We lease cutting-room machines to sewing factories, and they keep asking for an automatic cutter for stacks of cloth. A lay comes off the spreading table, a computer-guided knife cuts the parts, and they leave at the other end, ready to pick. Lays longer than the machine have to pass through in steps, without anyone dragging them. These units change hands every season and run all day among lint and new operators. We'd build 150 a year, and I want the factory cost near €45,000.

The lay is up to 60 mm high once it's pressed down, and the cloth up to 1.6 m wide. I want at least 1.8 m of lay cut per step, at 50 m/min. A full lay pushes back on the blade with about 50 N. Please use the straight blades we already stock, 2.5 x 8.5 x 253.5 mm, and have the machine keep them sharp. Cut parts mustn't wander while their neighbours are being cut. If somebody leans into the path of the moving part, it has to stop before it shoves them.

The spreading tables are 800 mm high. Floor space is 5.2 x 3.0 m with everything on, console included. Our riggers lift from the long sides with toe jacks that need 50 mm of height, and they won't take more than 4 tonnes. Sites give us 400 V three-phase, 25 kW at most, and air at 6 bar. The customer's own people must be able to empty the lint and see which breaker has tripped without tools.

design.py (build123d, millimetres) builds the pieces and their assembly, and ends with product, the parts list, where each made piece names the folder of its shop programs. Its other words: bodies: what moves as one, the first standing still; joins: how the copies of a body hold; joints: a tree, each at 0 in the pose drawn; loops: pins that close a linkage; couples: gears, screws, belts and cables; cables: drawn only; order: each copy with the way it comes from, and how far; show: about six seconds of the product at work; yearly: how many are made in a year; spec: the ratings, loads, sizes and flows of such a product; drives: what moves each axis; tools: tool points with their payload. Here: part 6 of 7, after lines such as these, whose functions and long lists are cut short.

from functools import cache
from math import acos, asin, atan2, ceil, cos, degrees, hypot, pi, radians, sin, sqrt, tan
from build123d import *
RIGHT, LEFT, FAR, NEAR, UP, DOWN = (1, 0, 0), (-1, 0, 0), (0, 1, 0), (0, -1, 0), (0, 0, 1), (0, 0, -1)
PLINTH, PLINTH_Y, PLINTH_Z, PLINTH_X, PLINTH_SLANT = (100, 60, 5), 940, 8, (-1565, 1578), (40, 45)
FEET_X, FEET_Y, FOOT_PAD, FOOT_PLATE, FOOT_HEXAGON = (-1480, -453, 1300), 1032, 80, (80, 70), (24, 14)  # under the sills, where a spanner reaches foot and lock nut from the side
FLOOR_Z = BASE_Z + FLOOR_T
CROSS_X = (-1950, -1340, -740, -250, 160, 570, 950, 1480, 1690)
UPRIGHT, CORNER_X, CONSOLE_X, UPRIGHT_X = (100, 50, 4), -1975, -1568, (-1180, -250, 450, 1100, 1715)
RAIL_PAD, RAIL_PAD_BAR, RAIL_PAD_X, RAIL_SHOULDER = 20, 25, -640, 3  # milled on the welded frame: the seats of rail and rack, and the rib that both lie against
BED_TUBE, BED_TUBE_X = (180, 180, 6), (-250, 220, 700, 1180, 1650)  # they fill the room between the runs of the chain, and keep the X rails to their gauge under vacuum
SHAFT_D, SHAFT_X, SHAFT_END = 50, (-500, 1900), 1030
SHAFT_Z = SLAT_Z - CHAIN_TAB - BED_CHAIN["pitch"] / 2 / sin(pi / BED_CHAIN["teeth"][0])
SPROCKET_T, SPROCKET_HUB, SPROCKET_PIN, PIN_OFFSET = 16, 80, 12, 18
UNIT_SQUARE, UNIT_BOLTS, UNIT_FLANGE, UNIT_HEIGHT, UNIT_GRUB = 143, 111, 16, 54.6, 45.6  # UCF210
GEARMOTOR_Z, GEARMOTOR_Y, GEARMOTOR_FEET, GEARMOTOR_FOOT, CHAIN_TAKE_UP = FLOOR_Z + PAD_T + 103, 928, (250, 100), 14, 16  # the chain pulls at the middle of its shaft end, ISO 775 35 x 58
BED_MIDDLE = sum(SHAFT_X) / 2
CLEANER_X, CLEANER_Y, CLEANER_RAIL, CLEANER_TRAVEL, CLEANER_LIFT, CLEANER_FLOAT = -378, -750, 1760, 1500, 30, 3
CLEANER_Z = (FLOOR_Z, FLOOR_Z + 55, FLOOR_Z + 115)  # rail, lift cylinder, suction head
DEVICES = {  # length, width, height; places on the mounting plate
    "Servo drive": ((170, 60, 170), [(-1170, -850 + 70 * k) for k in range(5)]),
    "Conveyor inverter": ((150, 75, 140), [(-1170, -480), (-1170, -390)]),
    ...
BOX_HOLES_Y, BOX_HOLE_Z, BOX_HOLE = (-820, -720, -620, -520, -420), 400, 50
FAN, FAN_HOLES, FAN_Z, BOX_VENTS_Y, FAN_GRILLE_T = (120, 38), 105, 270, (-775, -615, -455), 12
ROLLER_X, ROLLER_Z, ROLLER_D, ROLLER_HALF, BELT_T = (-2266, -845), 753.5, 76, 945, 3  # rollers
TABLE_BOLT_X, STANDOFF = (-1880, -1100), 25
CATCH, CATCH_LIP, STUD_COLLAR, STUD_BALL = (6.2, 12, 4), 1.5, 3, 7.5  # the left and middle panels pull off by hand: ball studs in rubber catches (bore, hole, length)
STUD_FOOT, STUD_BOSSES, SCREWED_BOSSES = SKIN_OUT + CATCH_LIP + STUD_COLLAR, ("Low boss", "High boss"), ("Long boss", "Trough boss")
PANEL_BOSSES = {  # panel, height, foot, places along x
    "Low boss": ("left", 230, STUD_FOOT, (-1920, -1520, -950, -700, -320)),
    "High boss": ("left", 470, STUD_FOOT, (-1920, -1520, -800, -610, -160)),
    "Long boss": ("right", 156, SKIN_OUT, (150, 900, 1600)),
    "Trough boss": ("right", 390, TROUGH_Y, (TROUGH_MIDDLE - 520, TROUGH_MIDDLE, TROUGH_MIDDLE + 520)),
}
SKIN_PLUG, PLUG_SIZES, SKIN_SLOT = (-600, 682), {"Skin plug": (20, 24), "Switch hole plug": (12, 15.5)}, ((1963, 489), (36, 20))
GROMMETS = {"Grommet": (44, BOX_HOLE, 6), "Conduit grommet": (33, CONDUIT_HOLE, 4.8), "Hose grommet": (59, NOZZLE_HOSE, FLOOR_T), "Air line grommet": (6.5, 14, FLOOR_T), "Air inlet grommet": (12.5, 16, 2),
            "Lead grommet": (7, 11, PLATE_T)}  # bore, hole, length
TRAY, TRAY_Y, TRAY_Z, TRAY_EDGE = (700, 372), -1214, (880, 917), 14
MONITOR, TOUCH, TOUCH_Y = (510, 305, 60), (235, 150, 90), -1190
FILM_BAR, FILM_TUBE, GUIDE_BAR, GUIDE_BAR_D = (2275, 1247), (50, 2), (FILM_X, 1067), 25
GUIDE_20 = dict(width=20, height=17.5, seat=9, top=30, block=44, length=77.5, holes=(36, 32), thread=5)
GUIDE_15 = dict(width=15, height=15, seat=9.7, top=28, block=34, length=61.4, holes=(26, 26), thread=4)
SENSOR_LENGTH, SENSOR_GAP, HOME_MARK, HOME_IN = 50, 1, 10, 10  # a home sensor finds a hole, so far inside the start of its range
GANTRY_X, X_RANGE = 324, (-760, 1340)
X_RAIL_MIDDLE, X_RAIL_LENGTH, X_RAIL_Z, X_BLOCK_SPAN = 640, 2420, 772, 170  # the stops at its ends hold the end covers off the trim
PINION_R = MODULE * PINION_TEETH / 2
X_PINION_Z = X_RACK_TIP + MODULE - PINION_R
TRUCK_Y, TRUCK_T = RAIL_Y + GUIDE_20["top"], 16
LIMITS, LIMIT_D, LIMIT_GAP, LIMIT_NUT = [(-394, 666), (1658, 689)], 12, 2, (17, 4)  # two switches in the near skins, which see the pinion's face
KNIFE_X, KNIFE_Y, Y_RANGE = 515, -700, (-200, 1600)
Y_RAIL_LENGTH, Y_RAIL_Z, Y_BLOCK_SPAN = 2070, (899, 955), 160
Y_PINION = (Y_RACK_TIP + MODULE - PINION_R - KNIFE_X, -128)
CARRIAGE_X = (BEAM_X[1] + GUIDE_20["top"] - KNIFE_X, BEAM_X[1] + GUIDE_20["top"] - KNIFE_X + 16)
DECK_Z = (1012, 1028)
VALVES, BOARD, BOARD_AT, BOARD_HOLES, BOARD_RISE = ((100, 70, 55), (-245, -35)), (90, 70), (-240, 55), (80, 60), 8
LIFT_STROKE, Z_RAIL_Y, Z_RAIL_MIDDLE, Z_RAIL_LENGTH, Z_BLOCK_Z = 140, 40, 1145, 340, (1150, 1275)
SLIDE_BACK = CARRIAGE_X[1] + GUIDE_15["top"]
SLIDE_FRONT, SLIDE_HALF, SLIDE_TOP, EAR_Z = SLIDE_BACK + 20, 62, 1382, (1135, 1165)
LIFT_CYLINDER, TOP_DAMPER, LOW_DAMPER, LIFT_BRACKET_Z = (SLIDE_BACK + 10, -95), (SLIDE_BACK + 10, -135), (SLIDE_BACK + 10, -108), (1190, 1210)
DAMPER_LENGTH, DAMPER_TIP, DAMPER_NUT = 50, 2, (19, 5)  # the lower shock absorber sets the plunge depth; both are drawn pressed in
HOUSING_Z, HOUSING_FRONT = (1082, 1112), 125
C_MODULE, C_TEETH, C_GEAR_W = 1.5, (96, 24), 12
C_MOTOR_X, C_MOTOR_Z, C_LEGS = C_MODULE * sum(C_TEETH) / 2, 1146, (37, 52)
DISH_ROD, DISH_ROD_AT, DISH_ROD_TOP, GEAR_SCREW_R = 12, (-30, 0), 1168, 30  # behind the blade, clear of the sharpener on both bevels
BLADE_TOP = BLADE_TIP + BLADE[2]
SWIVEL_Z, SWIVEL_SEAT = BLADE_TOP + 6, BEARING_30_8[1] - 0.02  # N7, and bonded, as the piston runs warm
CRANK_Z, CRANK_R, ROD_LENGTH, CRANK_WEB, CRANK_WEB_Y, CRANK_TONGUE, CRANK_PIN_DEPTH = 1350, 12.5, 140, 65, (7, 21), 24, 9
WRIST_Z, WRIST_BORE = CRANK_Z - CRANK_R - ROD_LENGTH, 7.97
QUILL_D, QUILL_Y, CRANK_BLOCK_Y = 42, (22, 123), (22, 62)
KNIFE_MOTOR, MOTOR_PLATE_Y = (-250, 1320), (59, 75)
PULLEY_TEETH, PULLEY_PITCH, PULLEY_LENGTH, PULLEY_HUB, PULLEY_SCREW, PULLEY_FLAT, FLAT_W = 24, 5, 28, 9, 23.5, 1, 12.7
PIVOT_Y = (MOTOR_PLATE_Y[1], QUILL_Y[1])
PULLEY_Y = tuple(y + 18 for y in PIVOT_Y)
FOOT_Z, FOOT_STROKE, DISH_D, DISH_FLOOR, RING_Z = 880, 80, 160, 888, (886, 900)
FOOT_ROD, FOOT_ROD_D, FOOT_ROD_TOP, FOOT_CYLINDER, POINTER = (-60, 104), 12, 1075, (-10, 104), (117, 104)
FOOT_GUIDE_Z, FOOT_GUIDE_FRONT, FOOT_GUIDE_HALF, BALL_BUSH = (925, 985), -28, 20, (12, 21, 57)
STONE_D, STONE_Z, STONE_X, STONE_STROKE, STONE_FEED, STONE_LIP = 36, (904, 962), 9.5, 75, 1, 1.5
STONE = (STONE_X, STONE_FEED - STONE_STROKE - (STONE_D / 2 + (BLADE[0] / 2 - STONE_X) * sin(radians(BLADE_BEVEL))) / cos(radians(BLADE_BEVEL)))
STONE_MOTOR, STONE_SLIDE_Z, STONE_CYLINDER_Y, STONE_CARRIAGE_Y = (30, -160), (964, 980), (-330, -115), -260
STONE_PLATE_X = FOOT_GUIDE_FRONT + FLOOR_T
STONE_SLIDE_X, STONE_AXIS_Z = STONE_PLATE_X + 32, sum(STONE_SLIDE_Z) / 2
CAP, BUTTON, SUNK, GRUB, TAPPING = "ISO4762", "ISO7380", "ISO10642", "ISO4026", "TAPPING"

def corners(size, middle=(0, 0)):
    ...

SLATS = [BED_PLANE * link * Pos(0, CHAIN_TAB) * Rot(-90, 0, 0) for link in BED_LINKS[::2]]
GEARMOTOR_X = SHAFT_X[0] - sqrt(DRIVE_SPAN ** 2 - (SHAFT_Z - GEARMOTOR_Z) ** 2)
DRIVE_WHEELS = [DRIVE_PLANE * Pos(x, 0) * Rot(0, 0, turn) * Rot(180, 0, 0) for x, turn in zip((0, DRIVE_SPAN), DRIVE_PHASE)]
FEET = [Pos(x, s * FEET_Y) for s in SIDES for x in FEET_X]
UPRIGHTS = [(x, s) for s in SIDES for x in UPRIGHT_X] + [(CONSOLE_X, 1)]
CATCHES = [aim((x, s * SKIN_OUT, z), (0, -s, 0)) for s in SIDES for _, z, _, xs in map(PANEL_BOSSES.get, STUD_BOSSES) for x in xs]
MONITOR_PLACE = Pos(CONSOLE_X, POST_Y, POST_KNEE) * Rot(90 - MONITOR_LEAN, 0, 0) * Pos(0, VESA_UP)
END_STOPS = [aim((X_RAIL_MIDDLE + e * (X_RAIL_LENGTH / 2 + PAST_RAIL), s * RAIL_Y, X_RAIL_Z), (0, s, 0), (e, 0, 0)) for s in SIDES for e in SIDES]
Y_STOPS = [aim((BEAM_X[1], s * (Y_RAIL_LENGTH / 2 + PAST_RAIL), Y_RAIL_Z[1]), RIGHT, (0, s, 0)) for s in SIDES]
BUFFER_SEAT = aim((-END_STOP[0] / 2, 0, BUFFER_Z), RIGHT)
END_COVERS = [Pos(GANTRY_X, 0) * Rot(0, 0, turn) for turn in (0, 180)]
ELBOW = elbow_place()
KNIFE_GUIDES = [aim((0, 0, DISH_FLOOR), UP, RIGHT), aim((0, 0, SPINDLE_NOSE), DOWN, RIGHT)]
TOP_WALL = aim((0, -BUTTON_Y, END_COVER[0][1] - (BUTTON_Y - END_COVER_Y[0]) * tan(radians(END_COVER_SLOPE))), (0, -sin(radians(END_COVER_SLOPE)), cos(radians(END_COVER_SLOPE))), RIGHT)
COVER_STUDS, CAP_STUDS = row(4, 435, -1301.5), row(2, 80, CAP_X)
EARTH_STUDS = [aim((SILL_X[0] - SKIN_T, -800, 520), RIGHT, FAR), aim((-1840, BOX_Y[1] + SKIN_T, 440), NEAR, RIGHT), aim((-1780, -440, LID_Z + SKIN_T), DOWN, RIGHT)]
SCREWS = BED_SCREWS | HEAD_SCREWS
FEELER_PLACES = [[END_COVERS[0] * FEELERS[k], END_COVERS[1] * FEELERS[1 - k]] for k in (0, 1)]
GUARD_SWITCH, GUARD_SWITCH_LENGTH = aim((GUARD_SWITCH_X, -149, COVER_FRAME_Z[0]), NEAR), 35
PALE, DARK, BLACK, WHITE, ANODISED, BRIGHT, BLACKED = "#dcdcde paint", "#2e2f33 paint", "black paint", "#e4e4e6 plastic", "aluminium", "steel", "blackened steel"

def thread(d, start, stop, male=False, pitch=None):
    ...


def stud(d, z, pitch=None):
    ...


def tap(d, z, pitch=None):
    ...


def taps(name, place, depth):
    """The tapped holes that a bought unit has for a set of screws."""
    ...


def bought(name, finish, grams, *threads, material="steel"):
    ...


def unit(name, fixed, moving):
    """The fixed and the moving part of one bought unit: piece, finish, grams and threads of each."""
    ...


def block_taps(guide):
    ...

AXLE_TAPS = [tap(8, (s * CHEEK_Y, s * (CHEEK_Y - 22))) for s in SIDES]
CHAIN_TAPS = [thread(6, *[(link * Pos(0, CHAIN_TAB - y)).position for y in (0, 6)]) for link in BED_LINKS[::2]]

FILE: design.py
CASING, GREY, RUBBER = "black plastic", "#8a8d91 paint", "black rubber"
BOUGHT = {
    "Levelling foot": bought("levelling foot M16 x 100 with hexagon 24, pad 80, 15 kN", BLACKED, 480, stud(16, (PLINTH_Z - 1 + FOOT_HEXAGON[1], 105), 2)),
    "Foot nut": {"bought": "ISO4032 M16", "finish": BLACKED},
    "Table deck nut": {"bought": "CLINCH M6"},
    "Bed sprocket": bought("sprocket for conveyor chain, pitch 50, 16 teeth, bore 50", BRIGHT, 6700),
    "Drive sprocket": bought("sprocket 16B-1, 25 teeth, bore 50", BRIGHT, 4400),
    "Motor sprocket": bought("sprocket 16B-1, 15 teeth, bore 35 with keyway", BRIGHT, 1700, thread(8, (31, 0, PIN_OFFSET), (20.8, 0, PIN_OFFSET))),
    "Sprocket pin": bought("hardened dowel pin ISO 8734 12 x 80", BRIGHT, 71),
    "Shaft seal": bought("radial shaft seal 50 x 68 x 8", RUBBER, 25, material="rubber NBR"),
    **unit("flange bearing unit UCF210", ("Bearing unit", "#2f4f6f paint", 1900), ("Bearing unit ring", BRIGHT, 600, thread(8, (32.9, 0, UNIT_GRUB), (SHAFT_D / 2, 0, UNIT_GRUB)))),
    "Bed chain": bought("conveyor chain, pitch 50, 112 links, with tapped attachments", BRIGHT, 19000, *CHAIN_TAPS),
    "Drive chain": bought("roller chain 16B-1, 64 links", BRIGHT, 4400),
    "Bristle row": bought("19 nylon bristle blocks 100 x 100 x 42, snap-in", CASING, 4200, material="PA6"),
    **unit("worm gear motor 400 V 1.5 kW 100:1 with encoder, slotted feet", ("Gearmotor", GREY, 42000), ("Gearmotor shaft", BRIGHT, 1900)),
    **unit("guided rodless air cylinder 32 x 1500, slotted feet", ("Cleaner rail", ANODISED, 6500), ("Cleaner carriage", ANODISED, 600, *taps("Cleaner lift screw", Pos(CLEANER_X, CLEANER_Y, FLOOR_Z), 10.8))),
    **unit("guided air cylinder 16 x 30", ("Cleaner lift", ANODISED, 450), ("Cleaner table", BRIGHT, 220, *taps("Nozzle screw", Pos(CLEANER_X, CLEANER_Y, CLEANER_Z[1]), 9))),
    **unit("vacuum filter drum DN150 with draw-out lint bag, side inlet, relief valve and 24 V shut-off flap", ("Filter", GREY, 17000), ("Filter lid", CASING, 250)),
    "Filter gasket": bought("flange gasket 200 x 340 x 2.5", RUBBER, 170, material="rubber EPDM"),
    "Hose coupling": bought("hose sleeve DN150", RUBBER, 380, material="rubber EPDM"),
    "Hose clip": bought("worm-drive hose clip 150 to 170", "stainless steel", 48),
    "Blower": bought("vacuum blower 400 V 15 kW, 250 mbar, with thermistor", GREY, 190000),
    "Silencer": bought("blower silencer DN130 with tail pipe", GREY, 25000),
    "Pressure sensor": bought("vacuum transmitter 24 V, 4 to 20 mA, M12 x 1", "stainless steel", 110, stud(12, (0, 10), 1)),
    "Air unit": bought("air filter with automatic drain and regulator 6 bar, with a 24 V dump valve and two 5/2 valves", GREY, 2400),
    **{name: bought(f"rubber grommet {bore:g} x {hole:g}", RUBBER, round(hole / 6), material="rubber EPDM") for name, (bore, hole, _) in GROMMETS.items()},
    "Earth stud": {"bought": "STUD M5x16"},  # a self-clinching stud; its flush head is left out
    "Earth nut": {"bought": "ISO4032 M5"},
    "Earth lug": bought("toothed ring terminal M5 for 2.5 to 10 mm2", "nickel", 3, material="copper"),
    "Box fan": bought("fan 24 V 12 W, 120 x 38, 300 m3/h", CASING, 320, *[thread(4, (*at, 0), (*at, FAN[1])) for at in corners((FAN_HOLES,) * 2)], material="PA6"),
    "Fan grille": bought("finger-proof grille with filter mat for a 120 mm fan, IP54", CASING, 60, material="PA6"),
    "Grille nut": {"bought": "ISO4032 M4"},
    "Servo drive": bought("servo drive 400 V 1.5 kW, 14 A peak, with safe stop 1, brake chopper and dynamic brake", CASING, 1800),
    "Conveyor inverter": bought("inverter 400 V 1.5 kW with safe torque off", CASING, 1500),
    "Blower inverter": bought("inverter 400 V 15 kW", CASING, 6500),
    "Motion controller": bought("motion controller 24 V 15 W, EtherCAT, with digital inputs and outputs", GREY, 700),
    "Computer": bought("fanless industrial computer 24 V 60 W", GREY, 2200),
    "Power supply": bought("power supply 400 V to 24 V 20 A, fused", GREY, 1400),
    "Safety relay": bought("safety relay 24 V, two channels, with instant contacts and contacts delayed by 0.3 s", "yellow plastic", 300),
    "Braking resistor": bought("braking resistor 75 ohm 200 W, 5 kJ pulse, in an aluminium case", ANODISED, 750, material="aluminium"),
    "Contactor": bought("contactor 400 V 40 A, coil 24 V", CASING, 550),
    "Terminal block": bought("terminal rail 400 V 63 A with a circuit breaker for each outlet, and earth bar", GREY, 1500),
    **unit("main switch 400 V 63 A, three poles", ("Main switch", "red plastic", 60, stud(22, (0, -18), 1)), ("Main switch block", CASING, 190, tap(22, (0, -20), 1))),
    **unit("cable gland M32 with lock nut", ("Mains gland", CASING, 40, stud(32, (0, -18), 1.5)), ("Gland nut", CASING, 10, tap(32, (0, -7), 1.5))),
    **unit("conveyor roller 76 x 1890 with ball bearings", ("Idler axle", BRIGHT, 7300, *AXLE_TAPS), ("Idler roller", "zinc steel", 11500)),
    **unit("drum motor 76 x 1890, 400 V 180 W, 0.2 m/s, shaft ends with flats", ("Drum motor", BRIGHT, 15000), ("Drum", "zinc steel", 11500)),
    "Unloading belt": bought("endless conveyor belt 1880 x 3", "#77787b rubber", 20000, material="rubber"),
    "Cover standoff": bought("hexagon standoff M5 x 45, male and female", "zinc steel", 17, stud(5, (0, -8)), tap(5, (2, STANDOFF + RAIL_PAD))),
    "Cap standoff": bought("hexagon standoff M5 x 25, male and female", "zinc steel", 9, stud(5, (0, -8)), tap(5, (2, STANDOFF))),
    "Panel catch": bought("rubber catch for a ball stud 7.5, hole 12", RUBBER, 1, material="rubber EPDM"),
    "Ball stud": bought("ball stud 7.5 with tapping thread 4.8 x 13", "zinc steel", 6, stud(4.8, [-CATCH_LIP - STUD_COLLAR - z for z in (0, 13)], -1.6)),
    **{name: bought(f"snap-in blanking cap {d}, for sheet of 2", finish, grams, material="PA66") for (name, (d, top)), finish, grams in zip(PLUG_SIZES.items(), (CASING, WHITE), (1.2, 0.6))},
    "Limit switch": bought("inductive safety switch M12 x 1 x 50, 24 V, senses steel at 4 mm", "nickel", 30, stud(LIMIT_D, (1, SENSOR_LENGTH - 1), 1)),
    "Limit switch nut": bought("lock nut M12 x 1", "nickel", 4, tap(LIMIT_D, (0, LIMIT_NUT[1]), 1)),
    **unit("23 inch monitor 24 V 25 W, VESA 100", ("Monitor", "#c4c5c8 plastic", 3200, *taps("Monitor screw", MONITOR_PLACE, 12)), ("Monitor screen", "#38393d plastic", 700)),
    **unit("10 inch touch panel 24 V 8 W in a desk case", ("Touch panel", "#c4c5c8 plastic", 1100, *taps("Touch panel screw", Pos(CONSOLE_X, TOUCH_Y, TRAY_Z[1]), 9.4)), ("Touch screen", "#38393d plastic", 150)),
    "Keyboard": bought("wireless compact keyboard", WHITE, 300, material="ABS"),
    **unit("emergency stop button 22 mm, two contacts 24 V 4 A", ("Stop button", "red plastic", 30, stud(22, (0, -18), 1)), ("Stop contacts", CASING, 40, tap(22, (0, -20), 1))),
    "Film bush": bought("flanged plain bush 20 x 23 x 11", "bronze", 12, material="bronze"),
    "Film spacer": bought("spacer sleeve 20 x 30 x 16", "white plastic", 7, material="PA6"),
    "Buffer": bought("rubber buffer 20 x 15 with stud M6 x 10", RUBBER, 12, stud(6, (0, 10)), material="rubber"),
    "X carrier bracket": bought("end bracket for an energy chain, 30 x 25 inside", CASING, 22, material="PA6"),
    "Y carrier bracket": bought("end bracket for an energy chain, 38 x 20 inside", CASING, 22, material="PA6"),
    "X rail": bought("profile rail 20 x 2420", BRIGHT, 5350),
    "Y rail": bought("profile rail 20 x 2070", BRIGHT, 4570),
    "Z rail": bought("profile rail 15 x 340", BRIGHT, 490),
    "Guide block": bought("ball guide block, size 20, with wipers", BRIGHT, 300, *block_taps(GUIDE_20)),
    "Z block": bought("ball guide block, size 15, with wipers", BRIGHT, 180, *block_taps(GUIDE_15)),
    **unit("servo motor 400 V 1 kW 3.2 Nm with absolute encoder and right-angle gearbox 5:1", ("X motor", CASING, 6800), ("X motor shaft", BRIGHT, 190)),
    **unit("servo motor 400 V 1 kW 3.2 Nm with absolute encoder and planetary gearbox 5:1", ("Y motor", CASING, 5200), ("Y motor shaft", BRIGHT, 190)),
    "Home sensor": bought("inductive sensor M8 x 1 x 50, 24 V, senses aluminium at 2 mm", "nickel", 20, stud(8, (0, SENSOR_LENGTH), 1)),
    "Guard switch": bought("magnetic safety switch M8 x 1, 24 V, two contacts", "nickel", 16, stud(8, (0, GUARD_SWITCH_LENGTH), 1)),
    "Guard magnet": {"bought": "MAGNET 10x3"},
    "Sensor nut": bought("lock nut M8 x 1", "nickel", 3, tap(8, (0, 4), 1)),
    "Push button": bought("push button 16 mm, 24 V 2 A", "#c4c5c8 plastic", 8, stud(16, (0, -18), 1)),
    "Start button": bought("flat push button 16 mm, 24 V 2 A", CASING, 6, stud(16, (0, -18), 1)),
    "Button contacts": bought("contact block with ring nut for a 16 mm actuator, 24 V 2 A", CASING, 14, tap(16, (0, -20), 1)),

    "Short feeler": bought("wobble-stick actuator 16 mm, short", "#8a8d91 paint", 35, stud(16, (0, -18), 1)),
    "Long feeler": bought("wobble-stick actuator 16 mm, long", "#8a8d91 paint", 45, stud(16, (0, -18), 1)),
    "Valve manifold": bought("valve manifold, one 5/3 valve with closed centre and two 5/2 valves, 24 V 1.5 W", ANODISED, 520),
    "Board standoff": bought("hexagon standoff M3 x 8, male and female", "brass", 2, stud(3, (0, -6)), tap(3, (2, BOARD_RISE)), material="brass"),
    **unit("round air cylinder 32 x 140, nose M30 x 1.5, with three reed switches", ("Lift cylinder", ANODISED, 420, stud(30, (0, 26), 1.5)),
           ("Lift rod", "chrome", 230, stud(10, [LIFT_BRACKET_Z[1] - EAR_Z[1] + z for z in (0, 20)]))),
    **unit("round air cylinder 16 x 80, nose M16 x 1.5", ("Foot cylinder", ANODISED, 90, stud(16, (0, 17), 1.5)), ("Foot cylinder rod", "chrome", 35, stud(6, [FOOT_GUIDE_Z[0] - RING_Z[1] + z for z in (0, 12)]))),
    "Shock absorber": bought("shock absorber M14 x 1.5, 15 J", BLACKED, 45, stud(14, (0, DAMPER_LENGTH), 1.5)),
    "Absorber nut": bought("lock nut M14 x 1.5", BLACKED, 6, tap(14, (0, DAMPER_NUT[1]), 1.5)),
    **unit("deep groove ball bearing 61816-2RS, 80 x 100 x 10", ("Spindle bearing", BRIGHT, 100), ("Spindle bearing ring", BRIGHT, 50)),
    "Rod bush": bought("plain bush 12 x 14 x 15", "bronze", 5, material="bronze"),
    **unit("servo motor 400 V 400 W 1.27 Nm with absolute encoder", ("C motor", CASING, 1150), ("C rotor", BRIGHT, 150)),
    "Blade": bought("cutter blade 2.5 x 8.5 x 253.5, hardened and ground", BRIGHT, 35),
    "Back pin": bought("hardened dowel pin 3 x 24", BRIGHT, 1.3),
    "Back roller": {"bought": "carbide knife guide roller 3 x 9 x 2.5", "finish": BLACKED, "material": "steel"},
    "Piston ring": bought("split guide ring 27 x 30 x 4, carbon-filled PTFE", CASING, 1.1, material="PTFE") | {"flexible": True},
    "Arm circlip": bought("shaft circlip DIN 471 32 x 1.5", BLACKED, 3.5, material="spring steel") | {"flexible": True},
    "Circlip": bought("internal circlip DIN 472 22 x 1", BLACKED, 1, material="spring steel") | {"flexible": True},
    **unit("double-row angular contact ball bearing 30/8-2RS, 8 x 22 x 11", ("Swivel bearing", BRIGHT, 13), ("Swivel bearing ring", BRIGHT, 7)),
    **unit("double-row angular contact ball bearing 3002-2RS, 15 x 32 x 13", ("Elbow bearing", BRIGHT, 28), ("Elbow bearing ring", BRIGHT, 15)),
    **{piece + part: {"bought": f"BEARING {size}"} for piece, size in (("Rod bearing", 6201), ("Shaft bearing", 6002), ("Column bearing", 688)) for part in ("", " ring")},
    "Wrist pin": bought("hardened dowel pin 8 x 28", BRIGHT, 11),
    "Small end bush": bought("plain bush 8 x 10 x 19", "bronze", 4, material="bronze"),
    "Pulley": bought("timing pulley HTD 5M, 24 teeth, bore 15", ANODISED, 55, thread(5, (14, 0, PULLEY_SCREW), (7.5, 0, PULLEY_SCREW)), material="aluminium"),
    "Crank spacer": bought("spacer sleeve 15 x 19 x 26", BRIGHT, 21),
    "Motor belt": bought("timing belt HTD 500-5M-16", RUBBER, 32, material="rubber"),
    "Crank belt": bought("timing belt HTD 475-5M-16", RUBBER, 30, material="rubber"),
    **unit("servo motor 400 V 1.5 kW 2.4 Nm 6000 rpm with encoder", ("Knife motor", CASING, 3100), ("Knife rotor", BRIGHT, 160)),
    "Ball bush": bought("linear ball bush LM12LUU, 12 x 21 x 57", BRIGHT, 80),
    "Laser pointer": bought("laser pointer 24 V 1 mW, M12 x 1", CASING, 40, stud(12, (0, 40), 1)),
    **unit("guided rodless air cylinder 12 x 75", ("Sharpener cylinder", ANODISED, 330), ("Sharpener carriage", ANODISED, 70, *taps("Sharpener slide screw", Pos(STONE_PLATE_X, 0, STONE_AXIS_Z), 8))),
    **unit("DC motor 24 V 30 W 6000 rpm", ("Sharpener motor", BRIGHT, 200, *taps("Sharpener motor screw", Pos(*STONE_MOTOR, STONE_SLIDE_Z[0]), 5.7)), ("Sharpener rotor", BRIGHT, 28)),
    "Round belt": bought("round belt 4 mm, polyurethane", "orange rubber", 3, material="rubber"),
    **{piece: bought("ribbed CBN grinding sleeve 36 x 58, grit B126, on a rubber swivel bush, bore 8", finish, grams, material=material)
       for piece, finish, grams, material in (("Abrasive sleeve", "nickel", 85, "aluminium"), ("Swivel bush", RUBBER, 8, "rubber"))},
    "Regulator": bought("twin pressure regulator 0.5 to 6 bar with two gauges 38", ANODISED, 190, material="aluminium"),
    **{name: {"bought": f"{s.kind} {'' if s.kind == TAPPING else 'M'}{s.size}x{s.length}"} for name, s in SCREWS.items()},
}
COUNTS = {
    **dict.fromkeys(["Plinth beam", "Chamber wall", "Corner upright", "Side guard", "Comb", "Bed chain", "Hose clip", "Control box end", "Rail cap", "Rail cover", "Right skin", "Trough", "Inset", "Post foot cover",
                     "Arm cheek", "Film post", "Film bush", "X rail", "X rack", "X motor", "X motor shaft", "Home sensor", "Y rail", "End cover", "Short feeler", "Long feeler", "Z rail", "Shock absorber",
                     "Knife guide", "Back pin", "Pivot sleeve", "Ball bush", "Foot rod", "Column bearing", "Column bearing ring", "Cord pulley", "Cover frame",
                     "Blower pad", "Console sleeve", "Return rail", "Jack lug", "Air line grommet", "Lead grommet", "Absorber nut",
                     "Beam shim", "Take up plate", "Take up lug", "Box door", "Limit switch", "Post band", "X carrier bracket", "Y carrier bracket", "Back roller", "Piston ring", "Eccentric bush", "Arm circlip", "Hood strap",
                     "Shaft bearing", "Shaft bearing ring", "Elbow bearing", "Elbow bearing ring"], 2),
    **dict.fromkeys(["Table rib", "Pinion", "Spindle bearing", "Spindle bearing ring", "End rib", "Conduit grommet", "Earth stud", "Earth nut", "Box fan", "Sensor nut"], 3),
    **dict.fromkeys(["Slide bar", "Wear strip", "Bed sprocket", "Shaft seal", "Bearing unit", "Bearing unit ring", "Tray boss", "Film boss", "End boss", "Board standoff", "Z block",
                     "Pulley", "Fork pad", "Cap standoff", "Limit switch nut"], 4),
    **dict.fromkeys(["Foot plate", "Levelling foot", "Foot nut", "Stop button", "Stop contacts", "End stop", "Buffer", "Push button", "Table deck nut", "Earth lug", "Fan grille"], 6),
    "Cross tube": len(CROSS_X), "Upright": len(UPRIGHTS), "Bed tube": len(BED_TUBE_X), "Sprocket pin": 5, "Slat": len(SLATS), "Bristle row": len(SLATS),
    "Cover standoff": 2 * len(COVER_STUDS), "Grommet": 2 * len(BOX_HOLES_Y), "Guide block": 8, "Grille nut": 12, "Nose shoe": 8, "Button contacts": 11, "Panel catch": len(CATCHES), "Ball stud": len(CATCHES),
    **{name: 2 * len(row_of[3]) for name, row_of in PANEL_BOSSES.items()}, **{name: len(places) for name, (_, places) in DEVICES.items()}, **{name: len(s.seats) for name, s in SCREWS.items()},
}


def every(*names):
    """The copies of pieces. "Pulley-2" is one copy, "Pulley-2:4" a run of them, "Pulley<" and "Pulley>" the near and the far half."""
    copies = []
    for name in names:
        piece, _, numbers = name.rstrip("<>").partition("-")
        count = COUNTS.get(piece, 1)
        first, last = (int(numbers.split(":")[0]), int(numbers.split(":")[-1])) if numbers else {"<": (1, count // 2), ">": (count // 2 + 1, count)}.get(name[-1], (1, count))
        copies += [f"{piece}-{k}" for k in range(first, last + 1)]
    return copies


def join(how, names, others):
    """Joins copies to one other, or shares them out in even runs among several others."""
    a, b = every(*names.split(", ")), every(*others.split(", "))
    return [[copy, b[k * len(b) // len(a)], how] for k, copy in enumerate(a)]


def put(way, travel, *names):
    return [{"put": every(name), "from": list(way), "travel": travel} if name[0] != "@" else {"put": [name], "from": list(way), "travel": travel} for name in names]


def begin(name):
    return [{"put": every(name)}]


def by_way(names, *moves):
    """Pieces whose way in has several legs, each (direction, length), from their place outward."""
    return [{"put": [names] if names[0] == "@" else every(*names.split(", ")), "path": [[round(v * length, 3) for v in way] for way, length in moves]}]


def from_sides(travel, *names):
    return [step for name in names for step in put(NEAR, travel, name + "<") + put(FAR, travel, name + ">")]


def along(places, travel, name):
    """Each copy comes down its own z axis."""
    return [step for copy, place in zip(every(name), places) for step in put(tuple(round(v, 5) for v in place.z_axis.direction), travel, copy)]


def screwed(*names):
    steps = []
    for name in names:
        screws, ways = SCREWS[name.rstrip("<>").partition("-")[0]], {}
        for copy in every(name):
            ways.setdefault(tuple(round(-v, 5) + 0 for v in screws.seats[int(copy.rpartition("-")[2]) - 1][1]), []).append(copy)
        steps += [{"put": copies, "from": list(way), "travel": screws.length + 2} for way, copies in ways.items()]
    return steps


def together(way, travel, *names):
    """The parts of a bought unit."""
    return [{"put": every(*names), "from": list(way), "travel": travel}]


def wound(*names):  # chains are closed with a link, and endless belts go on with their wheels
    return [{"put": every(name), "in_place": "wound"} for name in names]


def group(name, *steps):
    return [{"group": name, "steps": [step for run in steps for step in run]}]


def head(x, y, z):
    return [KNIFE_X + x, KNIFE_Y + y, z]


def joint(name, kind, on, at, axis, travel=None, **more):
    return {"name": name, "type": kind, "on": on, "moves": name, "at": list(at), "axis": list(axis), **({"range": list(travel)} if travel else {}), **more}


BODIES = {
    "frame": ["Plinth beam-1"],  # chains, slats and bristles run round with the conveyor's shafts; here they stand with the frame
    "gantry": every("Guide block<", "Near truck", "Far truck", "X motor", "X block screw", "X motor screw", "Home sensor-1", "Beam", "Beam shim", "Beam screw", "Y rail", "Y rail screw", "Y rack", "Y rack screw",
                    "End stop-5:6", "Y stop screw", "End cover", "End boss", "End cover screw", "Push button", "Button contacts-1:10", "Short feeler", "Long feeler", "Stop button-5:6", "Stop contacts-5:6",
                    "Buffer-5:6", "Sensor nut-1", "Conduit arm", "Conduit arm screw", "X carrier bracket-2", "X bracket screw>", "Carrier tray", "Carrier tray screw", "Y carrier bracket-1", "Y bracket screw",
                    "Earth lug-5", "Earth screw-2"),
    "near pinion": every("X motor shaft-1", "Pinion-1", "X pinion grub-1"),
    "far pinion": every("X motor shaft-2", "Pinion-2", "X pinion grub-2"),
    "carriage": every("Guide block>", "Y block screw", "Carriage plate", "Deck", "Deck screw", "Y motor", "Y motor screw", "Home sensor-2", "Valve manifold", "Valve screw", "Board standoff", "Head board",
                      "Board screw", "Z rail", "Z rail screw", "Lift bracket", "Lift bracket screw", "Lift cylinder", "Shock absorber", "Motor plate", "Motor plate screw", "Knife motor", "Knife motor screw",
                      "Pivot sleeve-1", "Arm circlip-1", "Hood strap", "Strap screw", "Regulator", "Regulator screw", "Near foot guide", "Far foot guide", "Foot guide screw", "Ball bush", "Foot arm", "Foot arm screw", "Foot cylinder", "Laser pointer", "Sharpener plate",
                      "Sharpener plate screw", "Sharpener cylinder", "Sharpener cylinder screw", "Cover frame", "Cover frame screw", "Hood", "Hood screw", "Guard", "Guard grip", "Guard screw",
                      "Guard switch", "Guard magnet", "Sensor nut-2:3", "Absorber nut", "Carrier arm", "Carrier arm screw", "Y carrier bracket-2", "Head bracket screw", "Earth lug-6", "Deck earth screw"),
    "y pinion": every("Y motor shaft", "Pinion-3", "Y pinion grub"),
    "lift": every("Z block", "Z block screw", "Lift slide", "Lift rod", "Spindle housing", "Housing screw", "Spindle bearing-1:2", "C bracket", "C bracket screw", "C motor", "C motor screw",
                  "Crank block", "Crank block screw", "Quill", "Shaft bearing-1:2", "Pivot sleeve-2", "Arm circlip-2"),
    "spindle": every("Spindle", "Spindle bearing ring-1:2", "Rod bush", "Gear disc", "Gear screw", "Knife guide-2", "Back pin-2", "Back roller-2", "Upper guide screw"),
    "c rotor": every("C rotor", "C pinion", "C pinion grub"),
    "crank": every("Crankshaft", "Crank pin", "Crank pin screw", "Shaft bearing ring-1:2", "Rod bearing ring-1", "Crank spacer", "Pulley-3", "Pulley grub-3"),
    "conrod": every("Conrod", "Rod bearing-1", "Small end bush"),
    "knife": every("Blade", "Blade holder", "Blade screw", "Swivel screw", "Swivel bearing ring"),
    "piston": every("Piston", "Piston ring", "Swivel bearing", "Circlip", "Wrist pin"),
    "motor arm": every("Motor arm", "Eccentric bush-1", "Pinch screw<", "Elbow bearing-1", "Motor belt"),
    "crank arm": every("Crank arm", "Eccentric bush-2", "Pinch screw>", "Elbow bearing-2", "Crank belt"),
    "elbow": every("Elbow shaft", "Elbow bearing ring", "Pulley-2", "Pulley-4", "Pulley grub-2", "Pulley grub-4"),
    "knife rotor": every("Knife rotor", "Pulley-1", "Pulley grub-1"),
    "foot": every("Foot ring", "Foot sole", "Sole screw", "Foot rod", "Foot rod screw", "Foot cylinder rod", "Spindle bearing-3"),
    "dish": every("Dish", "Spindle bearing ring-3", "Dish rod", "Dish rod screw", "Knife guide-1", "Back pin-1", "Back roller-1", "Lower guide screw"),
    "sharpener": every("Sharpener carriage", "Sharpener slide", "Sharpener slide screw", "Column bearing", "Sharpener motor", "Sharpener motor screw", "Round belt"),
    "column": every("Abrasive column", "Abrasive sleeve", "Swivel bush", "Sleeve screw", "Column bearing ring", "Cord pulley-1", "Sharpener pulley grub-1"),
    "sharpener rotor": every("Sharpener rotor", "Cord pulley-2", "Sharpener pulley grub-2"),
    "conveyor": every("Drive shaft", "Bed sprocket<", "Drive sprocket", "Sprocket pin-1:2", "Sprocket pin-5", "Bearing unit ring<", "Bearing unit grub<"),
    "conveyor idler": every("Idler shaft", "Bed sprocket>", "Sprocket pin-3:4", "Bearing unit ring>", "Bearing unit grub>"),
    "gearmotor shaft": every("Gearmotor shaft", "Motor sprocket", "Motor sprocket grub"),
    "drum": every("Drum"),
    "idler roller": every("Idler roller"),
    "cleaner": every("Cleaner carriage", "Cleaner lift", "Cleaner lift screw"),
    "cleaner head": every("Cleaner table", "Nozzle", "Nozzle screw", "Pin comb", "Pin comb screw"),
    "film bar": every("Film tube", "Near plug", "Far plug", "Film spacer", "Film shaft", "Hand wheel", "Hand wheel grub"),
}
JOINS = [  # on a round seat, glue is retaining compound
    *join("weld", "Cross tube", "Near sill"), *join("weld", "Cross tube", "Far sill"), *join("weld", "Plinth beam", "Cross tube-2"), *join("weld", "Plinth beam", "Cross tube-8"),
    *join("weld", "Foot plate", "Near sill, Far sill"), *join("weld", "Fork pad", "Near sill, Far sill"), *join("weld", "Near rail pad, Far rail pad", "Near side beam, Far side beam"),
    *join("weld", "Cross tube-1:3, Gearmotor pad, Blower pad", "Bay floor"), *join("weld", "Cross tube-3:6, Right floor", "Left floor"), *join("weld", "Cross tube-6:9", "Right floor"),
    *join("weld", "Console sleeve", "Console upright"), *join("weld", "End rib", "Left chamber end, Right chamber end, Left chamber end"),
    *[pair for floor in ("Left floor", "Right floor", "Cross tube-5", *every("Bed tube")) for pair in join("weld", "Chamber wall", floor)],
    *join("weld", "Upright-1:5, Corner upright-1, Console upright", "Near sill"), *join("weld", "Upright-1:5, Corner upright-1, Console upright", "Near side beam"),
    *join("weld", "Upright-6:11, Corner upright-2", "Far sill"), *join("weld", "Upright-6:11, Corner upright-2", "Far side beam"), *join("weld", "Chamber wall", "Near side beam, Far side beam"),
    *[pair for tube in every("Bed tube") for pair in join("weld", "Slide bar", tube)],
    *join("press", "Sprocket pin-1:4", "Drive shaft, Idler shaft"), *join("press", "Sprocket pin-5", "Drive shaft"),
    *join("weld", "Take up lug", "Chamber wall"), *join("press", "Shaft seal", "Chamber wall, Take up plate"), *join("snap", "Bristle row", "Slat"),
    *join("clamp", "Hose clip", "Hose coupling"), *join("weld", "Control box end", "Control box"), *join("press", "Grommet", "Control box end"), *join("weld", "Table rib", "Table deck"), *join("press", "Table deck nut", "Table deck"),
    *join("weld", "Jack lug", "Table cheek, Far table cheek"), *join("press", "Hose grommet, Air line grommet", "Left chamber end"), *join("press", "Conduit grommet", "Upright-2, Upright-2, Tray pan"),
    *join("press", "Air inlet grommet", "End panel"), *join("press", "Earth stud", "End panel, Control box, Box lid"),
    *join("glue", "Low boss-1:3, Low boss-6:8, High boss-1:3, High boss-6:8", "Near left panel, Far left panel, Near left panel, Far left panel"),
    *join("glue", "Low boss-4:5, Low boss-9:10, High boss-4:5, High boss-9:10", "Near middle panel, Far middle panel, Near middle panel, Far middle panel"),
    *join("glue", "Long boss, Trough boss", "Near right panel, Far right panel, Near right panel, Far right panel"), *join("glue", "Near trim, Far trim", "Near right panel, Far right panel"),
    *join("glue", "Near trim stay, Far trim stay", "Near right panel, Far right panel"), *join("glue", "Near trim stay, Far trim stay", "Near trim, Far trim"),
    *join("press", "Panel catch", "Near skin, Far skin"), *join("snap", "Ball stud", "Panel catch"), *join("snap", "Skin plug, Switch hole plug", "Near skin, Right skin-2"),
    *join("glue", "Inset", "Near skin, Far skin"), *join("weld", "Post foot cover", "Right skin"),
    *join("weld", "Arm cheek, Arm flange, Neck", "Arm wrap"), *join("weld", "Arm cheek", "Arm flange"), *join("weld", "Neck, Monitor post", "Tray pan"), *join("glue", "Tray boss", "Tray"), *join("rests", "Keyboard", "Tray"),
    *join("glue", "Film boss", "Near film cover, Far film cover"), *join("weld", "Post band", "Film post"), *join("press", "Lead grommet", "Right chamber end, Post band-1"), *join("press", "Film bush", "Film post"), *join("weld", "Near plug, Far plug", "Film tube"), *join("glue", "End boss", "End cover"),
    *join("glue", "Spindle bearing", "Spindle housing, Spindle housing, Foot ring"), *join("press", "Spindle bearing ring-1:2", "Spindle"), *join("glue", "Spindle bearing ring-3", "Dish"), *join("press", "Rod bush", "Spindle"),
    *join("glue", "Back pin", "Knife guide"), *join("glue", "Rod bearing-1", "Conrod"), *join("press", "Swivel bearing", "Piston"), *join("glue", "Swivel bearing", "Piston"), *join("snap", "Circlip, Piston ring", "Piston"), *join("press", "Wrist pin", "Piston"), *join("press", "Small end bush", "Conrod"),
    *join("press", "Crank pin", "Crankshaft"), *join("press", "Quill", "Crank block"), *join("press", "Pivot sleeve", "Motor plate, Quill"), *join("snap", "Arm circlip", "Pivot sleeve"), *join("clamp", "Eccentric bush", "Motor arm, Crank arm"),
    *join("glue", "Shaft bearing-1", "Quill"), *join("press", "Shaft bearing-2", "Quill"), *join("press", "Shaft bearing ring", "Crankshaft"), *join("clamp", "Elbow bearing", "Motor arm, Crank arm"), *join("glue", "Elbow bearing ring", "Elbow shaft"),
    *join("glue", "Ball bush", "Near foot guide, Far foot guide"), *join("glue", "Column bearing", "Sharpener slide"), *join("press", "Column bearing ring", "Abrasive column"), *join("glue", "Guard grip, Guard magnet", "Guard"),
]
KNIFE_LINE, CRANK_LINE, ELBOW_LINE, MOTOR_LINE = head(0, 0, HOUSING_Z[1]), head(0, QUILL_Y[1], CRANK_Z), head(ELBOW[0], PULLEY_Y[0], ELBOW[1]), head(KNIFE_MOTOR[0], PIVOT_Y[0], KNIFE_MOTOR[1])
JOINTS = [
    joint("gantry", "slide", "frame", (GANTRY_X, -TRUCK_Y, X_RAIL_Z), RIGHT, X_RANGE),
    joint("near pinion", "hinge", "gantry", (GANTRY_X, -TRUCK_Y, X_PINION_Z), FAR),
    joint("far pinion", "hinge", "gantry", (GANTRY_X, TRUCK_Y, X_PINION_Z), FAR),
    joint("carriage", "slide", "gantry", head(CARRIAGE_X[0], 0, sum(Y_RAIL_Z) / 2), FAR, Y_RANGE),
    joint("y pinion", "hinge", "carriage", head(*Y_PINION, DECK_Z[1]), UP),
    joint("lift", "slide", "carriage", head(SLIDE_BACK, 0, sum(Z_BLOCK_Z) / 2), UP, (-LIFT_STROKE, 0)),
    joint("spindle", "hinge", "lift", KNIFE_LINE, UP),
    joint("c rotor", "hinge", "lift", head(C_MOTOR_X, 0, C_MOTOR_Z), UP),
    joint("crank", "hinge", "lift", CRANK_LINE, FAR),
    joint("conrod", "hinge", "crank", head(0, 0, CRANK_Z - CRANK_R), FAR),
    joint("knife", "slide", "spindle", head(0, 0, BLADE_TOP + 3), UP, (0, 2 * CRANK_R)),
    joint("piston", "hinge", "knife", head(0, 0, SWIVEL_Z + 3), UP),
    joint("motor arm", "hinge", "carriage", MOTOR_LINE, FAR),
    joint("crank arm", "hinge", "lift", CRANK_LINE, FAR),
    joint("elbow", "hinge", "crank arm", ELBOW_LINE, FAR),
    joint("knife rotor", "hinge", "carriage", MOTOR_LINE, FAR),
    joint("foot", "slide", "carriage", head(*FOOT_ROD, FOOT_GUIDE_Z[1]), UP, (-FOOT_STROKE, 0)),
    joint("dish", "hinge", "foot", head(0, 0, RING_Z[0]), UP),
    joint("sharpener", "slide", "carriage", head(STONE_SLIDE_X, STONE_CARRIAGE_Y, STONE_AXIS_Z), FAR, (0, STONE_STROKE)),
    joint("column", "hinge", "sharpener", head(*STONE, STONE_AXIS_Z), UP),
    joint("sharpener rotor", "hinge", "sharpener", head(*STONE_MOTOR, STONE_SLIDE_Z[0]), UP),
    joint("conveyor", "hinge", "frame", (SHAFT_X[0], 0, SHAFT_Z), NEAR),
    joint("conveyor idler", "hinge", "frame", (SHAFT_X[1], 0, SHAFT_Z), NEAR),
    joint("gearmotor shaft", "hinge", "frame", (GEARMOTOR_X, GEARMOTOR_Y, GEARMOTOR_Z), NEAR),
    joint("drum", "hinge", "frame", (ROLLER_X[1], 0, ROLLER_Z), NEAR),
    joint("idler roller", "hinge", "frame", (ROLLER_X[0], 0, ROLLER_Z), NEAR),
    joint("cleaner", "slide", "frame", (CLEANER_X, CLEANER_Y, CLEANER_Z[1]), FAR, (0, CLEANER_TRAVEL)),
    joint("cleaner head", "slide", "cleaner", (CLEANER_X, CLEANER_Y, CLEANER_Z[2]), UP, (0, CLEANER_LIFT)),
    joint("film bar", "hinge", "frame", (FILM_BAR[0], 0, FILM_BAR[1]), FAR, holds_by="hand"),
]
LOOPS = [
    {"between": ["conrod", "piston"], "at": head(0, 8, WRIST_Z), "axis": list(FAR)},
    {"between": ["motor arm", "elbow"], "at": head(ELBOW[0], PIVOT_Y[0] + 5, ELBOW[1]), "axis": list(FAR)},
    {"between": ["spindle", "dish"], "type": "slot", "at": head(*DISH_ROD_AT, HOUSING_Z[0]), "axis": list(RIGHT), "along": list(UP)},  # a rod in a round bush
]
PER_MM = degrees(1 / PINION_R)
COUPLES = [
    {"follows": "near pinion", "drive": "gantry", "ratio": -PER_MM, "between": ["Pinion-1", "X rack-1"]},
    {"follows": "far pinion", "drive": "gantry", "ratio": -PER_MM, "between": ["Pinion-2", "X rack-2"]},
    {"follows": "y pinion", "drive": "carriage", "ratio": -PER_MM, "between": ["Pinion-3", "Y rack-1"]},
    {"follows": "c rotor", "drive": "spindle", "ratio": -C_TEETH[0] / C_TEETH[1], "between": ["C pinion-1", "Gear disc-1"]},
    {"follows": "elbow", "drive": "crank", "between": ["Pulley-4", "Pulley-3"], "belt": "Crank belt-1"},
    {"follows": "knife rotor", "drive": "elbow", "between": ["Pulley-1", "Pulley-2"], "belt": "Motor belt-1"},
    {"follows": "sharpener rotor", "drive": "column", "between": ["Cord pulley-2", "Cord pulley-1"], "belt": "Round belt-1"},
    {"follows": "gearmotor shaft", "drive": "conveyor", "between": ["Motor sprocket-1", "Drive sprocket-1"], "belt": "Drive chain-1"},
    {"follows": "conveyor idler", "drive": "conveyor", "between": ["Bed sprocket-3", "Bed sprocket-1"], "belt": "Bed chain-1"},
    {"follows": "conveyor idler", "drive": "conveyor", "between": ["Bed sprocket-4", "Bed sprocket-2"], "belt": "Bed chain-2"},
    {"follows": "idler roller", "drive": "drum", "between": ["Idler roller-1", "Drum-1"], "belt": "Unloading belt-1"},
]


def drive(name, fixed, moving, rated, peak, speed, **more):
    return {"joint": name, "by": [f"{fixed}-1", f"{moving}-1"], "rated": rated, "peak": peak, "speed": speed, "brake": False, **more}


DRIVES = [
    drive("gantry", "X motor", "X motor shaft", 950, 2850, 2000),  # two motors in step, each 3.2 N m x 5 x 0.95 on a 32 mm radius; the near one is named for both
    drive("carriage", "Y motor", "Y motor shaft", 475, 1425, 2000),
    drive("lift", "Lift cylinder", "Lift rod", 410, 480, 500),  # at 6 bar: pulling, pushing
    drive("spindle", "C motor", "C rotor", 4.9, 14.7, 3600),
    drive("crank", "Knife motor", "Knife rotor", 2.3, 6.9, 36000),
    drive("foot", "Foot cylinder", "Foot cylinder rod", 100, 120, 300),
    drive("sharpener", "Sharpener cylinder", "Sharpener carriage", 65, 65, 300),
    drive("column", "Sharpener motor", "Sharpener rotor", 0.04, 0.1, 36000),
    drive("conveyor", "Gearmotor", "Gearmotor shaft", 840, 1500, 50),
    drive("drum", "Drum motor", "Drum", 27, 50, 300),
    drive("cleaner", "Cleaner rail", "Cleaner carriage", 480, 480, 300),
    drive("cleaner head", "Cleaner lift", "Cleaner table", 100, 120, 100),
]


def round_the_bed(*names):
    """Pieces of each slat in turn; those of the lower run are passed in under the bed."""
    steps = []
    for k, place in enumerate(SLATS, 1):
        way = place.z_axis.direction
        moves = [(way, 90)] + [(RIGHT if place.position.X > BED_MIDDLE else LEFT, 2800)] * (way.Z < 0)
        for name in names:
            each = COUNTS[name] // len(SLATS)
            steps += by_way(f"{name}-{each * (k - 1) + 1}:{each * k}", *moves)
    return steps


def side_skin(name, half, out, inward, *fittings):
    """One side's skins with the right styling panel, which is screwed on from within."""
    first = {"<": 0, ">": 6}[half]
    return [*group(f"{name} side", begin(f"{name} right panel"), put(UP, 60, f"{name} trim stay"), put(out, 30, f"{name} trim"), put(inward, 100, "Long boss" + half, "Trough boss" + half, "Trough" + half),
                   screwed(f"Panel screw-{first + 4}:{first + 6}"), put(inward, 60, "Right skin" + half, f"{name} skin"), screwed(f"Panel screw-{first + 1}:{first + 3}", "Trough screw" + half),
                   put(UP, 400, "Inset" + half), put(out, 140, "Post foot cover" + half), put(out, 20, "Panel catch" + half), *fittings),
            *put(out, 200, f"@{name} side")]


def pull_off_panels(name, half, out, inward):
    first, steps = {"<": 0, ">": 5}[half], []
    for panel_name, a, b in ((f"{name} left panel", 1, 3), (f"{name} middle panel", 4, 5)):
        studs = [f"Ball stud-{2 * first + k + a}:{2 * first + k + b}" for k in (0, 5)]
        steps += group(panel_name, begin(panel_name), put(inward, 100, *[f"{boss}-{first + a}:{first + b}" for boss in STUD_BOSSES]), put(inward, 20, *studs)) + put(out, 150, "@" + panel_name)
    return steps


def end_cover(name, half, k, out, inward):
    cover, top = END_COVERS[k], END_COVERS[k] * TOP_WALL
    below = top * Rot(180, 0, 0)
    return [*group(name, begin("End cover" + half), put(inward, 220, "End boss" + half), along([top], 30, f"Stop button-{5 + k}"), along([top] * 3, 30, "Push button" + half),
                   along([below], 25, f"Stop contacts-{5 + k}"), along([below] * 3, 25, f"Button contacts-{3 * k + 1}:{3 * k + 3}"),
                   *[along([places[k]], 30, feeler + half) + along([places[k] * Rot(180, 0, 0)], 25, f"Button contacts-{first + k}")
                     for feeler, places, first in zip(("Short feeler", "Long feeler"), FEELER_PLACES, (7, 9))]),
            *put(out, 200, "@" + name)]


def x_drive(name, half, out, inward):
    return [*group(name, together(out, 60, "X motor" + half, "X motor shaft" + half), put(inward, 40, "Pinion-1" if half == "<" else "Pinion-2"), screwed("X pinion grub" + half)),
            *put(out, 80, "@" + name), *screwed("X motor screw" + half)]


def bearing(way, travel, name, k):
    return together(way, travel, f"{name}-{k}", f"{name} ring-{k}")


def levelling_foot(k):
    return [*group(f"levelling foot {k}", begin(f"Levelling foot-{k}"), put(UP, 80, f"Foot nut-{k}")), *put(DOWN, 80, f"@levelling foot {k}")]


def end_stop(k, way):
    seat = (END_STOPS + Y_STOPS)[k - 1] * BUFFER_SEAT * Rot(180, 0, 0)
    return [*group(f"stop {k}", begin(f"End stop-{k}"), along([seat], 15, f"Buffer-{k}")), *put(way, 40, f"@stop {k}")]


def earth_stud(k):
    place = EARTH_STUDS[k - 1]
    return along([place * Rot(180, 0, 0)], 20, f"Earth stud-{k}") + along([place], 20, f"Earth lug-{k}") + along([place], 20, f"Earth nut-{k}")


def knife_guide(k):
    return group(f"knife guide {k}", begin(f"Knife guide-{k}"), along([KNIFE_GUIDES[k - 1]], 15, f"Back roller-{k}"), along([KNIFE_GUIDES[k - 1] * Rot(90, 0, 0)], 30, f"Back pin-{k}"))


ORDER = [
    # the welded frame
    *begin("Near sill"), *put(UP, 100, "Cross tube"), *put(FAR, 120, "Far sill"), *put(DOWN, 80, "Plinth beam", "Foot plate", "Fork pad"),
    *put(UP, 100, "Bay floor", "Left floor", "Right floor", "Gearmotor pad", "Blower pad"),
    *put(UP, 700, "Chamber wall", "Upright", "Corner upright", "Console upright", "Near side beam", "Far side beam", "Bed tube", "Slide bar"), *put(NEAR, 120, "Console sleeve"),
    *put(NEAR, 40, "Near rail pad"), *put(FAR, 40, "Far rail pad"), *from_sides(40, "Take up lug"), *[step for k in range(1, len(FEET) + 1) for step in levelling_foot(k)],
    *by_way("Conduit grommet-1", (LEFT, 20), (NEAR, 150)), *by_way("Conduit grommet-2", (RIGHT, 20), (NEAR, 150)),
    # the conveyor
    *put(UP, 100, "Wear strip", "Nose shoe"), *screwed("Wear strip screw", "Shoe screw"),
    *put(UP, 400, "Bed sprocket"), *put(FAR, 2200, "Drive shaft", "Idler shaft"), *put(UP, 300, "Sprocket pin-1:4"), *from_sides(120, "Take up plate"), *screwed("Take up bolt", "Take up screw"),
    *[step for k, way in enumerate((NEAR, FAR) * 2, 1) for step in put(way, 120, f"Shaft seal-{k}") + together(way, 120, f"Bearing unit-{k}", f"Bearing unit ring-{k}")],
    *screwed("Bearing unit screw"), *[step for k, way in enumerate((NEAR, FAR) * 2, 1) for step in by_way(f"Bearing unit grub-{k}", (UP, 40), (way, 200))],
    *put(FAR, 80, "Drive sprocket"), *by_way("Sprocket pin-5", (DRIVE_WHEELS[0].x_axis.direction, 170), (FAR, 200)), *wound("Bed chain"),
    *round_the_bed("Slat", "Slat screw"), *put(UP, 100, "Side guard"), *screwed("Side guard screw"), *round_the_bed("Bristle row"), *by_way("Return rail", (DOWN, 10), (RIGHT, 2700)), *screwed("Return rail screw"),
    *group("cleaner", together(UP, 50, "Cleaner rail", "Cleaner carriage"), together(UP, 50, "Cleaner lift", "Cleaner table"), screwed("Cleaner lift screw"), put(UP, 50, "Nozzle"), screwed("Nozzle screw"),
           put(RIGHT, 20, "Pin comb"), screwed("Pin comb screw")), *by_way("@cleaner", (LEFT, 330), (UP, 25), (LEFT, 1500)), *screwed("Cleaner rail screw"),
    *group("left end", begin("Left chamber end"), put(RIGHT, 30, "End rib-1"), put(LEFT, 100, "End rib-3", "Hose grommet", "Air line grommet", "Pressure sensor")),
    *by_way("@left end", (UP, 27), (LEFT, 100), (UP, 700)),
    *group("right end", begin("Right chamber end"), put(LEFT, 30, "End rib-2"), put(RIGHT, 15, "Lead grommet-1")), *put(RIGHT, 400, "@right end"), *screwed("Left end screw", "Right end screw"), *put(UP, 50, "Comb"), *screwed("Comb screw"),
    *by_way("Gearmotor, Gearmotor shaft", (NEAR, 150), (LEFT, 60), (UP, 800)), *screwed("Gearmotor screw"), *put(FAR, 80, "Motor sprocket"),
    *by_way("Motor sprocket grub", (DRIVE_WHEELS[1].x_axis.direction, 55), (FAR, 200)), *wound("Drive chain"),
    # the bay
    *by_way("Filter gasket", (LEFT, 100), (UP, 800)), *by_way("Filter, Filter lid", (LEFT, 90), (UP, 25), (NEAR, 140), (UP, 800)), *by_way("Filter screw-1", (LEFT, 110), (UP, 700)), *screwed(*every("Filter screw")[1:]),
    *put(LEFT, 100, "Hose coupling", "Hose clip"), *put(LEFT, 1000, "Blower"), *screwed("Blower screw"), *put(FAR, 40, "Silencer"), *screwed("Silencer screw"),
    *put(UP, 700, "Air unit", "Mounting plate", *DEVICES, "Earth lug-4"), *screwed("Air unit screw", "Mounting plate screw", "Device screw", "Earth screw-1"),
    *group("control box", begin("Control box"), put(DOWN, 400, "Control box end"), put(LEFT, 20, "Grommet<"), put(RIGHT, 20, "Grommet>"), by_way("Box fan", (RIGHT, 20), (DOWN, 300)),
           put(LEFT, 20, "Fan grille<"), put(RIGHT, 20, "Fan grille>"), screwed("Fan screw"), put(LEFT, 20, "Grille nut"), put(NEAR, 20, "Box door"), screwed("Box door screw"), earth_stud(2)),
    *group("box lid", begin("Box lid"), earth_stud(3)), *put(UP, 700, "@control box", "@box lid"), *screwed("Control box screw", "Box lid screw"),
    # skins
    *side_skin("Near", "<", NEAR, FAR, put(NEAR, 20, "Skin plug"), put(FAR, 60, "Limit switch", "Limit switch nut>"), put(NEAR, 30, "Limit switch nut<")),
    *side_skin("Far", ">", FAR, NEAR, put(FAR, 20, "Switch hole plug")), *screwed("Skin screw"), *put(UP, 450, "X carrier bracket-1"), *screwed("X bracket screw<"),
    *pull_off_panels("Near", "<", NEAR, FAR), *pull_off_panels("Far", ">", FAR, NEAR),
    # the unloading table
    *group("unloading table", begin("Table deck"), put(DOWN, 80, "Table rib"), put(FAR, 20, "Table deck nut<"), put(NEAR, 20, "Table deck nut>"), group("near cheek", begin("Table cheek"), put(NEAR, 20, "Jack lug<")), put(NEAR, 20, "@near cheek"),
           screwed("Table deck screw<"), together(UP, 100, "Idler axle", "Idler roller"), by_way("Drum motor, Drum", (FAR, 15), (UP, 100)), screwed("Idler screw<"), wound("Unloading belt"),
           group("far cheek", begin("Far table cheek"), put(FAR, 20, "Jack lug>")), put(FAR, 20, "@far cheek"), screwed("Table deck screw>", "Idler screw>", "Jack screw")),
    *put(UP, 700, "@unloading table"), *from_sides(140, "Table bolt"),
    # the head is built on its beam
    *knife_guide(1), *knife_guide(2),
    *group("knife", begin("Piston"), put(DOWN, 15, "Piston ring-1"), put(UP, 15, "Piston ring-2"), bearing(UP, 50, "Swivel bearing", 1), put(UP, 50, "Circlip"), put(DOWN, 20, "Blade holder"), screwed("Swivel screw"), put(NEAR, 20, "Blade"), screwed("Blade screw"),
           group("conrod", begin("Conrod"), bearing(FAR, 12, "Rod bearing", 1), put(FAR, 12, "Small end bush")), put(UP, 40, "@conrod"), put(NEAR, 35, "Wrist pin")),
    *group("crank", begin("Crank block"), put(FAR, 60, "Quill"), bearing(NEAR, 20, "Shaft bearing", 1), bearing(FAR, 30, "Shaft bearing", 2), put(NEAR, 160, "Crankshaft"), put(NEAR, 20, "Crank pin")),
    *group("lift", begin("Spindle housing"), bearing(DOWN, 20, "Spindle bearing", 1), bearing(UP, 20, "Spindle bearing", 2), put(DOWN, 180, "Spindle"), put(DOWN, 40, "Rod bush", "@knife guide 2"),
           screwed("Upper guide screw"), put(UP, 140, "Gear disc"), screwed("Gear screw"), put(LEFT, 30, "Lift slide"), screwed("Housing screw"), put(UP, 500, "@knife"), put(FAR, 70, "@crank"),
           screwed("Crank block screw", "Crank pin screw")),
    *group("c drive", begin("C bracket"), together(UP, 40, "C motor", "C rotor"), screwed("C motor screw"), put(DOWN, 40, "C pinion"), screwed("C pinion grub")),
    *group("deck", begin("Deck"), together(UP, 60, "Y motor", "Y motor shaft"), screwed("Y motor screw"), put(DOWN, 40, "Pinion-3"), screwed("Y pinion grub"),
           put(UP, 60, "Home sensor-2", "Sensor nut-2", "Valve manifold", "Board standoff", "Head board", "Earth lug-6"), put(DOWN, 40, "Carrier arm", "Y carrier bracket-2"),
           screwed("Valve screw", "Board screw", "Carrier arm screw", "Head bracket screw", "Deck earth screw")),
    *group("foot", begin("Foot ring"), bearing(DOWN, 20, "Spindle bearing", 3), put(DOWN, 30, "Dish", "Foot sole"), put(UP, 30, "Foot rod", "Dish rod", "@knife guide 1"),
           screwed("Sole screw", "Foot rod screw", "Dish rod screw", "Lower guide screw")),
    *group("foot arm", begin("Foot arm"), together(UP, 50, "Foot cylinder", "Foot cylinder rod"), put(DOWN, 50, "Laser pointer")),
    *group("sharpener", begin("Sharpener slide"), bearing(UP, 20, "Column bearing", 1), bearing(UP, 10, "Column bearing", 2), put(DOWN, 50, "Abrasive column"), together(DOWN, 50, "Abrasive sleeve", "Swivel bush"), screwed("Sleeve screw"),
           together(DOWN, 50, "Sharpener motor", "Sharpener rotor"), screwed("Sharpener motor screw"), put(UP, 30, "Cord pulley"), screwed("Sharpener pulley grub"), wound("Round belt")),
    *group("motor arm", begin("Motor arm"), put(FAR, 20, "Eccentric bush-1"), bearing(FAR, 20, "Elbow bearing", 1), screwed("Pinch screw<"), put(FAR, 20, "Elbow shaft")),
    *group("crank arm", begin("Crank arm"), put(FAR, 20, "Eccentric bush-2"), bearing(FAR, 20, "Elbow bearing", 2), screwed("Pinch screw>")),
    *group("bridge", begin("Beam"), put(RIGHT, 30, "Y rail"), put(UP, 30, "Y rack"), screwed("Y rail screw", "Y rack screw"), put(NEAR, 400, "Guide block-6", "Guide block-8", "Guide block-5", "Guide block-7"),
           put(LEFT, 20, "Carrier tray"), screwed("Carrier tray screw"), put(UP, 40, "Y carrier bracket-1"), screwed("Y bracket screw"), end_stop(5, RIGHT), end_stop(6, RIGHT),
           put(RIGHT, 40, "Carriage plate"), screwed("Y stop screw", "Y block screw"), put(LEFT, 200, "Motor plate", "Cover frame"), screwed("Motor plate screw", "Cover frame screw"),
           together(NEAR, 70, "Knife motor", "Knife rotor"), screwed("Knife motor screw"), by_way("@deck", (UP, 24), (LEFT, 300)), screwed("Deck screw"),
           put(RIGHT, 30, "Z rail"), screwed("Z rail screw"), put(UP, 260, "Z block-1", "Z block-3", "Z block-2", "Z block-4"), put(RIGHT, 100, "@lift"), screwed("Z block screw"),
           put(UP, 60, "@c drive"), screwed("C bracket screw"), put(NEAR, 100, "Lift bracket"), screwed("Lift bracket screw"), together(UP, 100, "Lift cylinder", "Lift rod"), put(UP, 55, "Shock absorber-1", "Absorber nut-1"),
           put(FAR, 80, "Pivot sleeve-1", "@motor arm", "Arm circlip-1", "Pulley-1:2"), screwed("Pulley grub<"), wound("Motor belt"),
           put(FAR, 60, "Pivot sleeve-2", "@crank arm", "Arm circlip-2", "Crank spacer", "Pulley-3:4"), screwed("Pulley grub>"), wound("Crank belt"),
           put(RIGHT, 100, "Near foot guide", "Far foot guide"), screwed("Foot guide screw"), put(UP, 70, "Ball bush"), put(UP, 55, "Shock absorber-2", "Absorber nut-2"), put(DOWN, 200, "@foot arm"), screwed("Foot arm screw"),
           put(DOWN, 320, "@foot"), put(NEAR, 100, "Sharpener plate"), screwed("Sharpener plate screw"), together(RIGHT, 200, "Sharpener cylinder", "Sharpener carriage"), screwed("Sharpener cylinder screw"),
           put(RIGHT, 200, "@sharpener"), screwed("Sharpener slide screw"), put(RIGHT, 60, "Regulator"), screwed("Regulator screw")),
    # the gantry
    *from_sides(40, "X rail", "X rack"), *screwed("X rail screw", "X rack screw"), *put(RIGHT, 1800, "Guide block-1", "Guide block-3", "Guide block-2", "Guide block-4"),
    *end_stop(1, NEAR), *end_stop(2, NEAR), *end_stop(3, FAR), *end_stop(4, FAR), *screwed("X stop screw"),
    *group("near truck", begin("Near truck"), put(FAR, 20, "Conduit arm"), put(UP, 40, "X carrier bracket-2"), put(NEAR, 20, "Earth lug-5"), screwed("Conduit arm screw", "X bracket screw>", "Earth screw-2")),
    *put(NEAR, 60, "@near truck"), *put(FAR, 40, "Far truck"), *screwed("X block screw"), *put(UP, 300, "@bridge", "Beam shim"), *screwed("Beam screw"), *x_drive("near drive", "<", NEAR, FAR), *x_drive("far drive", ">", FAR, NEAR),
    *put(RIGHT, 2900, "Rail cover"), *screwed("Rail cover screw"), *put(NEAR, 60, "Home sensor-1", "Sensor nut-1"),
    *end_cover("near end cover", "<", 0, NEAR, FAR), *end_cover("far end cover", ">", 1, FAR, NEAR), *screwed("End cover screw"),
    *put(NEAR, 50, "Guard switch"), *put(FAR, 25, "Sensor nut-3"), *from_sides(30, "Hood strap"), *screwed("Strap screw"), *put(UP, 480, "Hood"), *screwed("Hood screw"),
    *group("guard", begin("Guard"), put(UP, 60, "Guard grip"), put(FAR, 20, "Guard magnet")), *put(RIGHT, 400, "@guard"), *screwed("Guard screw"),
    # side covers and film holder
    *from_sides(20, "Cover standoff", "Cap standoff"), *group("near table cover", begin("Near table cover"), put(UP, 30, "Stop button-2"), put(DOWN, 50, "Stop contacts-2")),
    *group("far table cover", begin("Far table cover"), put(UP, 30, "Stop button-3"), put(DOWN, 50, "Stop contacts-3")),
    *[step for name in ("near", "far") for step in by_way(f"@{name} table cover", (LEFT, 60), (UP, 100))], *put(UP, 100, "Rail cap"), *screwed("Side cover screw"),
    *group("film bar", begin("Film tube"), put(NEAR, 40, "Near plug"), put(FAR, 40, "Far plug")),
    *group("near post", begin("Film post-1"), put(FAR, 15, "Post band-1", "Film bush-1", "Lead grommet-2")), *group("far post", begin("Film post-2"), put(NEAR, 15, "Post band-2", "Film bush-2")),
    *put(FAR, 30, "@far post"), *screwed("Film post screw>"), *put(NEAR, 40, "Guide bar"), *put(NEAR, 120, "@near post"), *screwed("Film post screw<", "Guide bar screw"),
    *group("near film cover", begin("Near film cover"), put(FAR, 80, "Film boss<"), put(NEAR, 30, "Stop plate", "Stop button-4"), put(FAR, 70, "Stop contacts-4")),
    *group("far film cover", begin("Far film cover"), put(NEAR, 80, "Film boss>")), *put(NEAR, 120, "@near film cover"), *put(FAR, 120, "@far film cover"), *screwed("Film cover screw"),
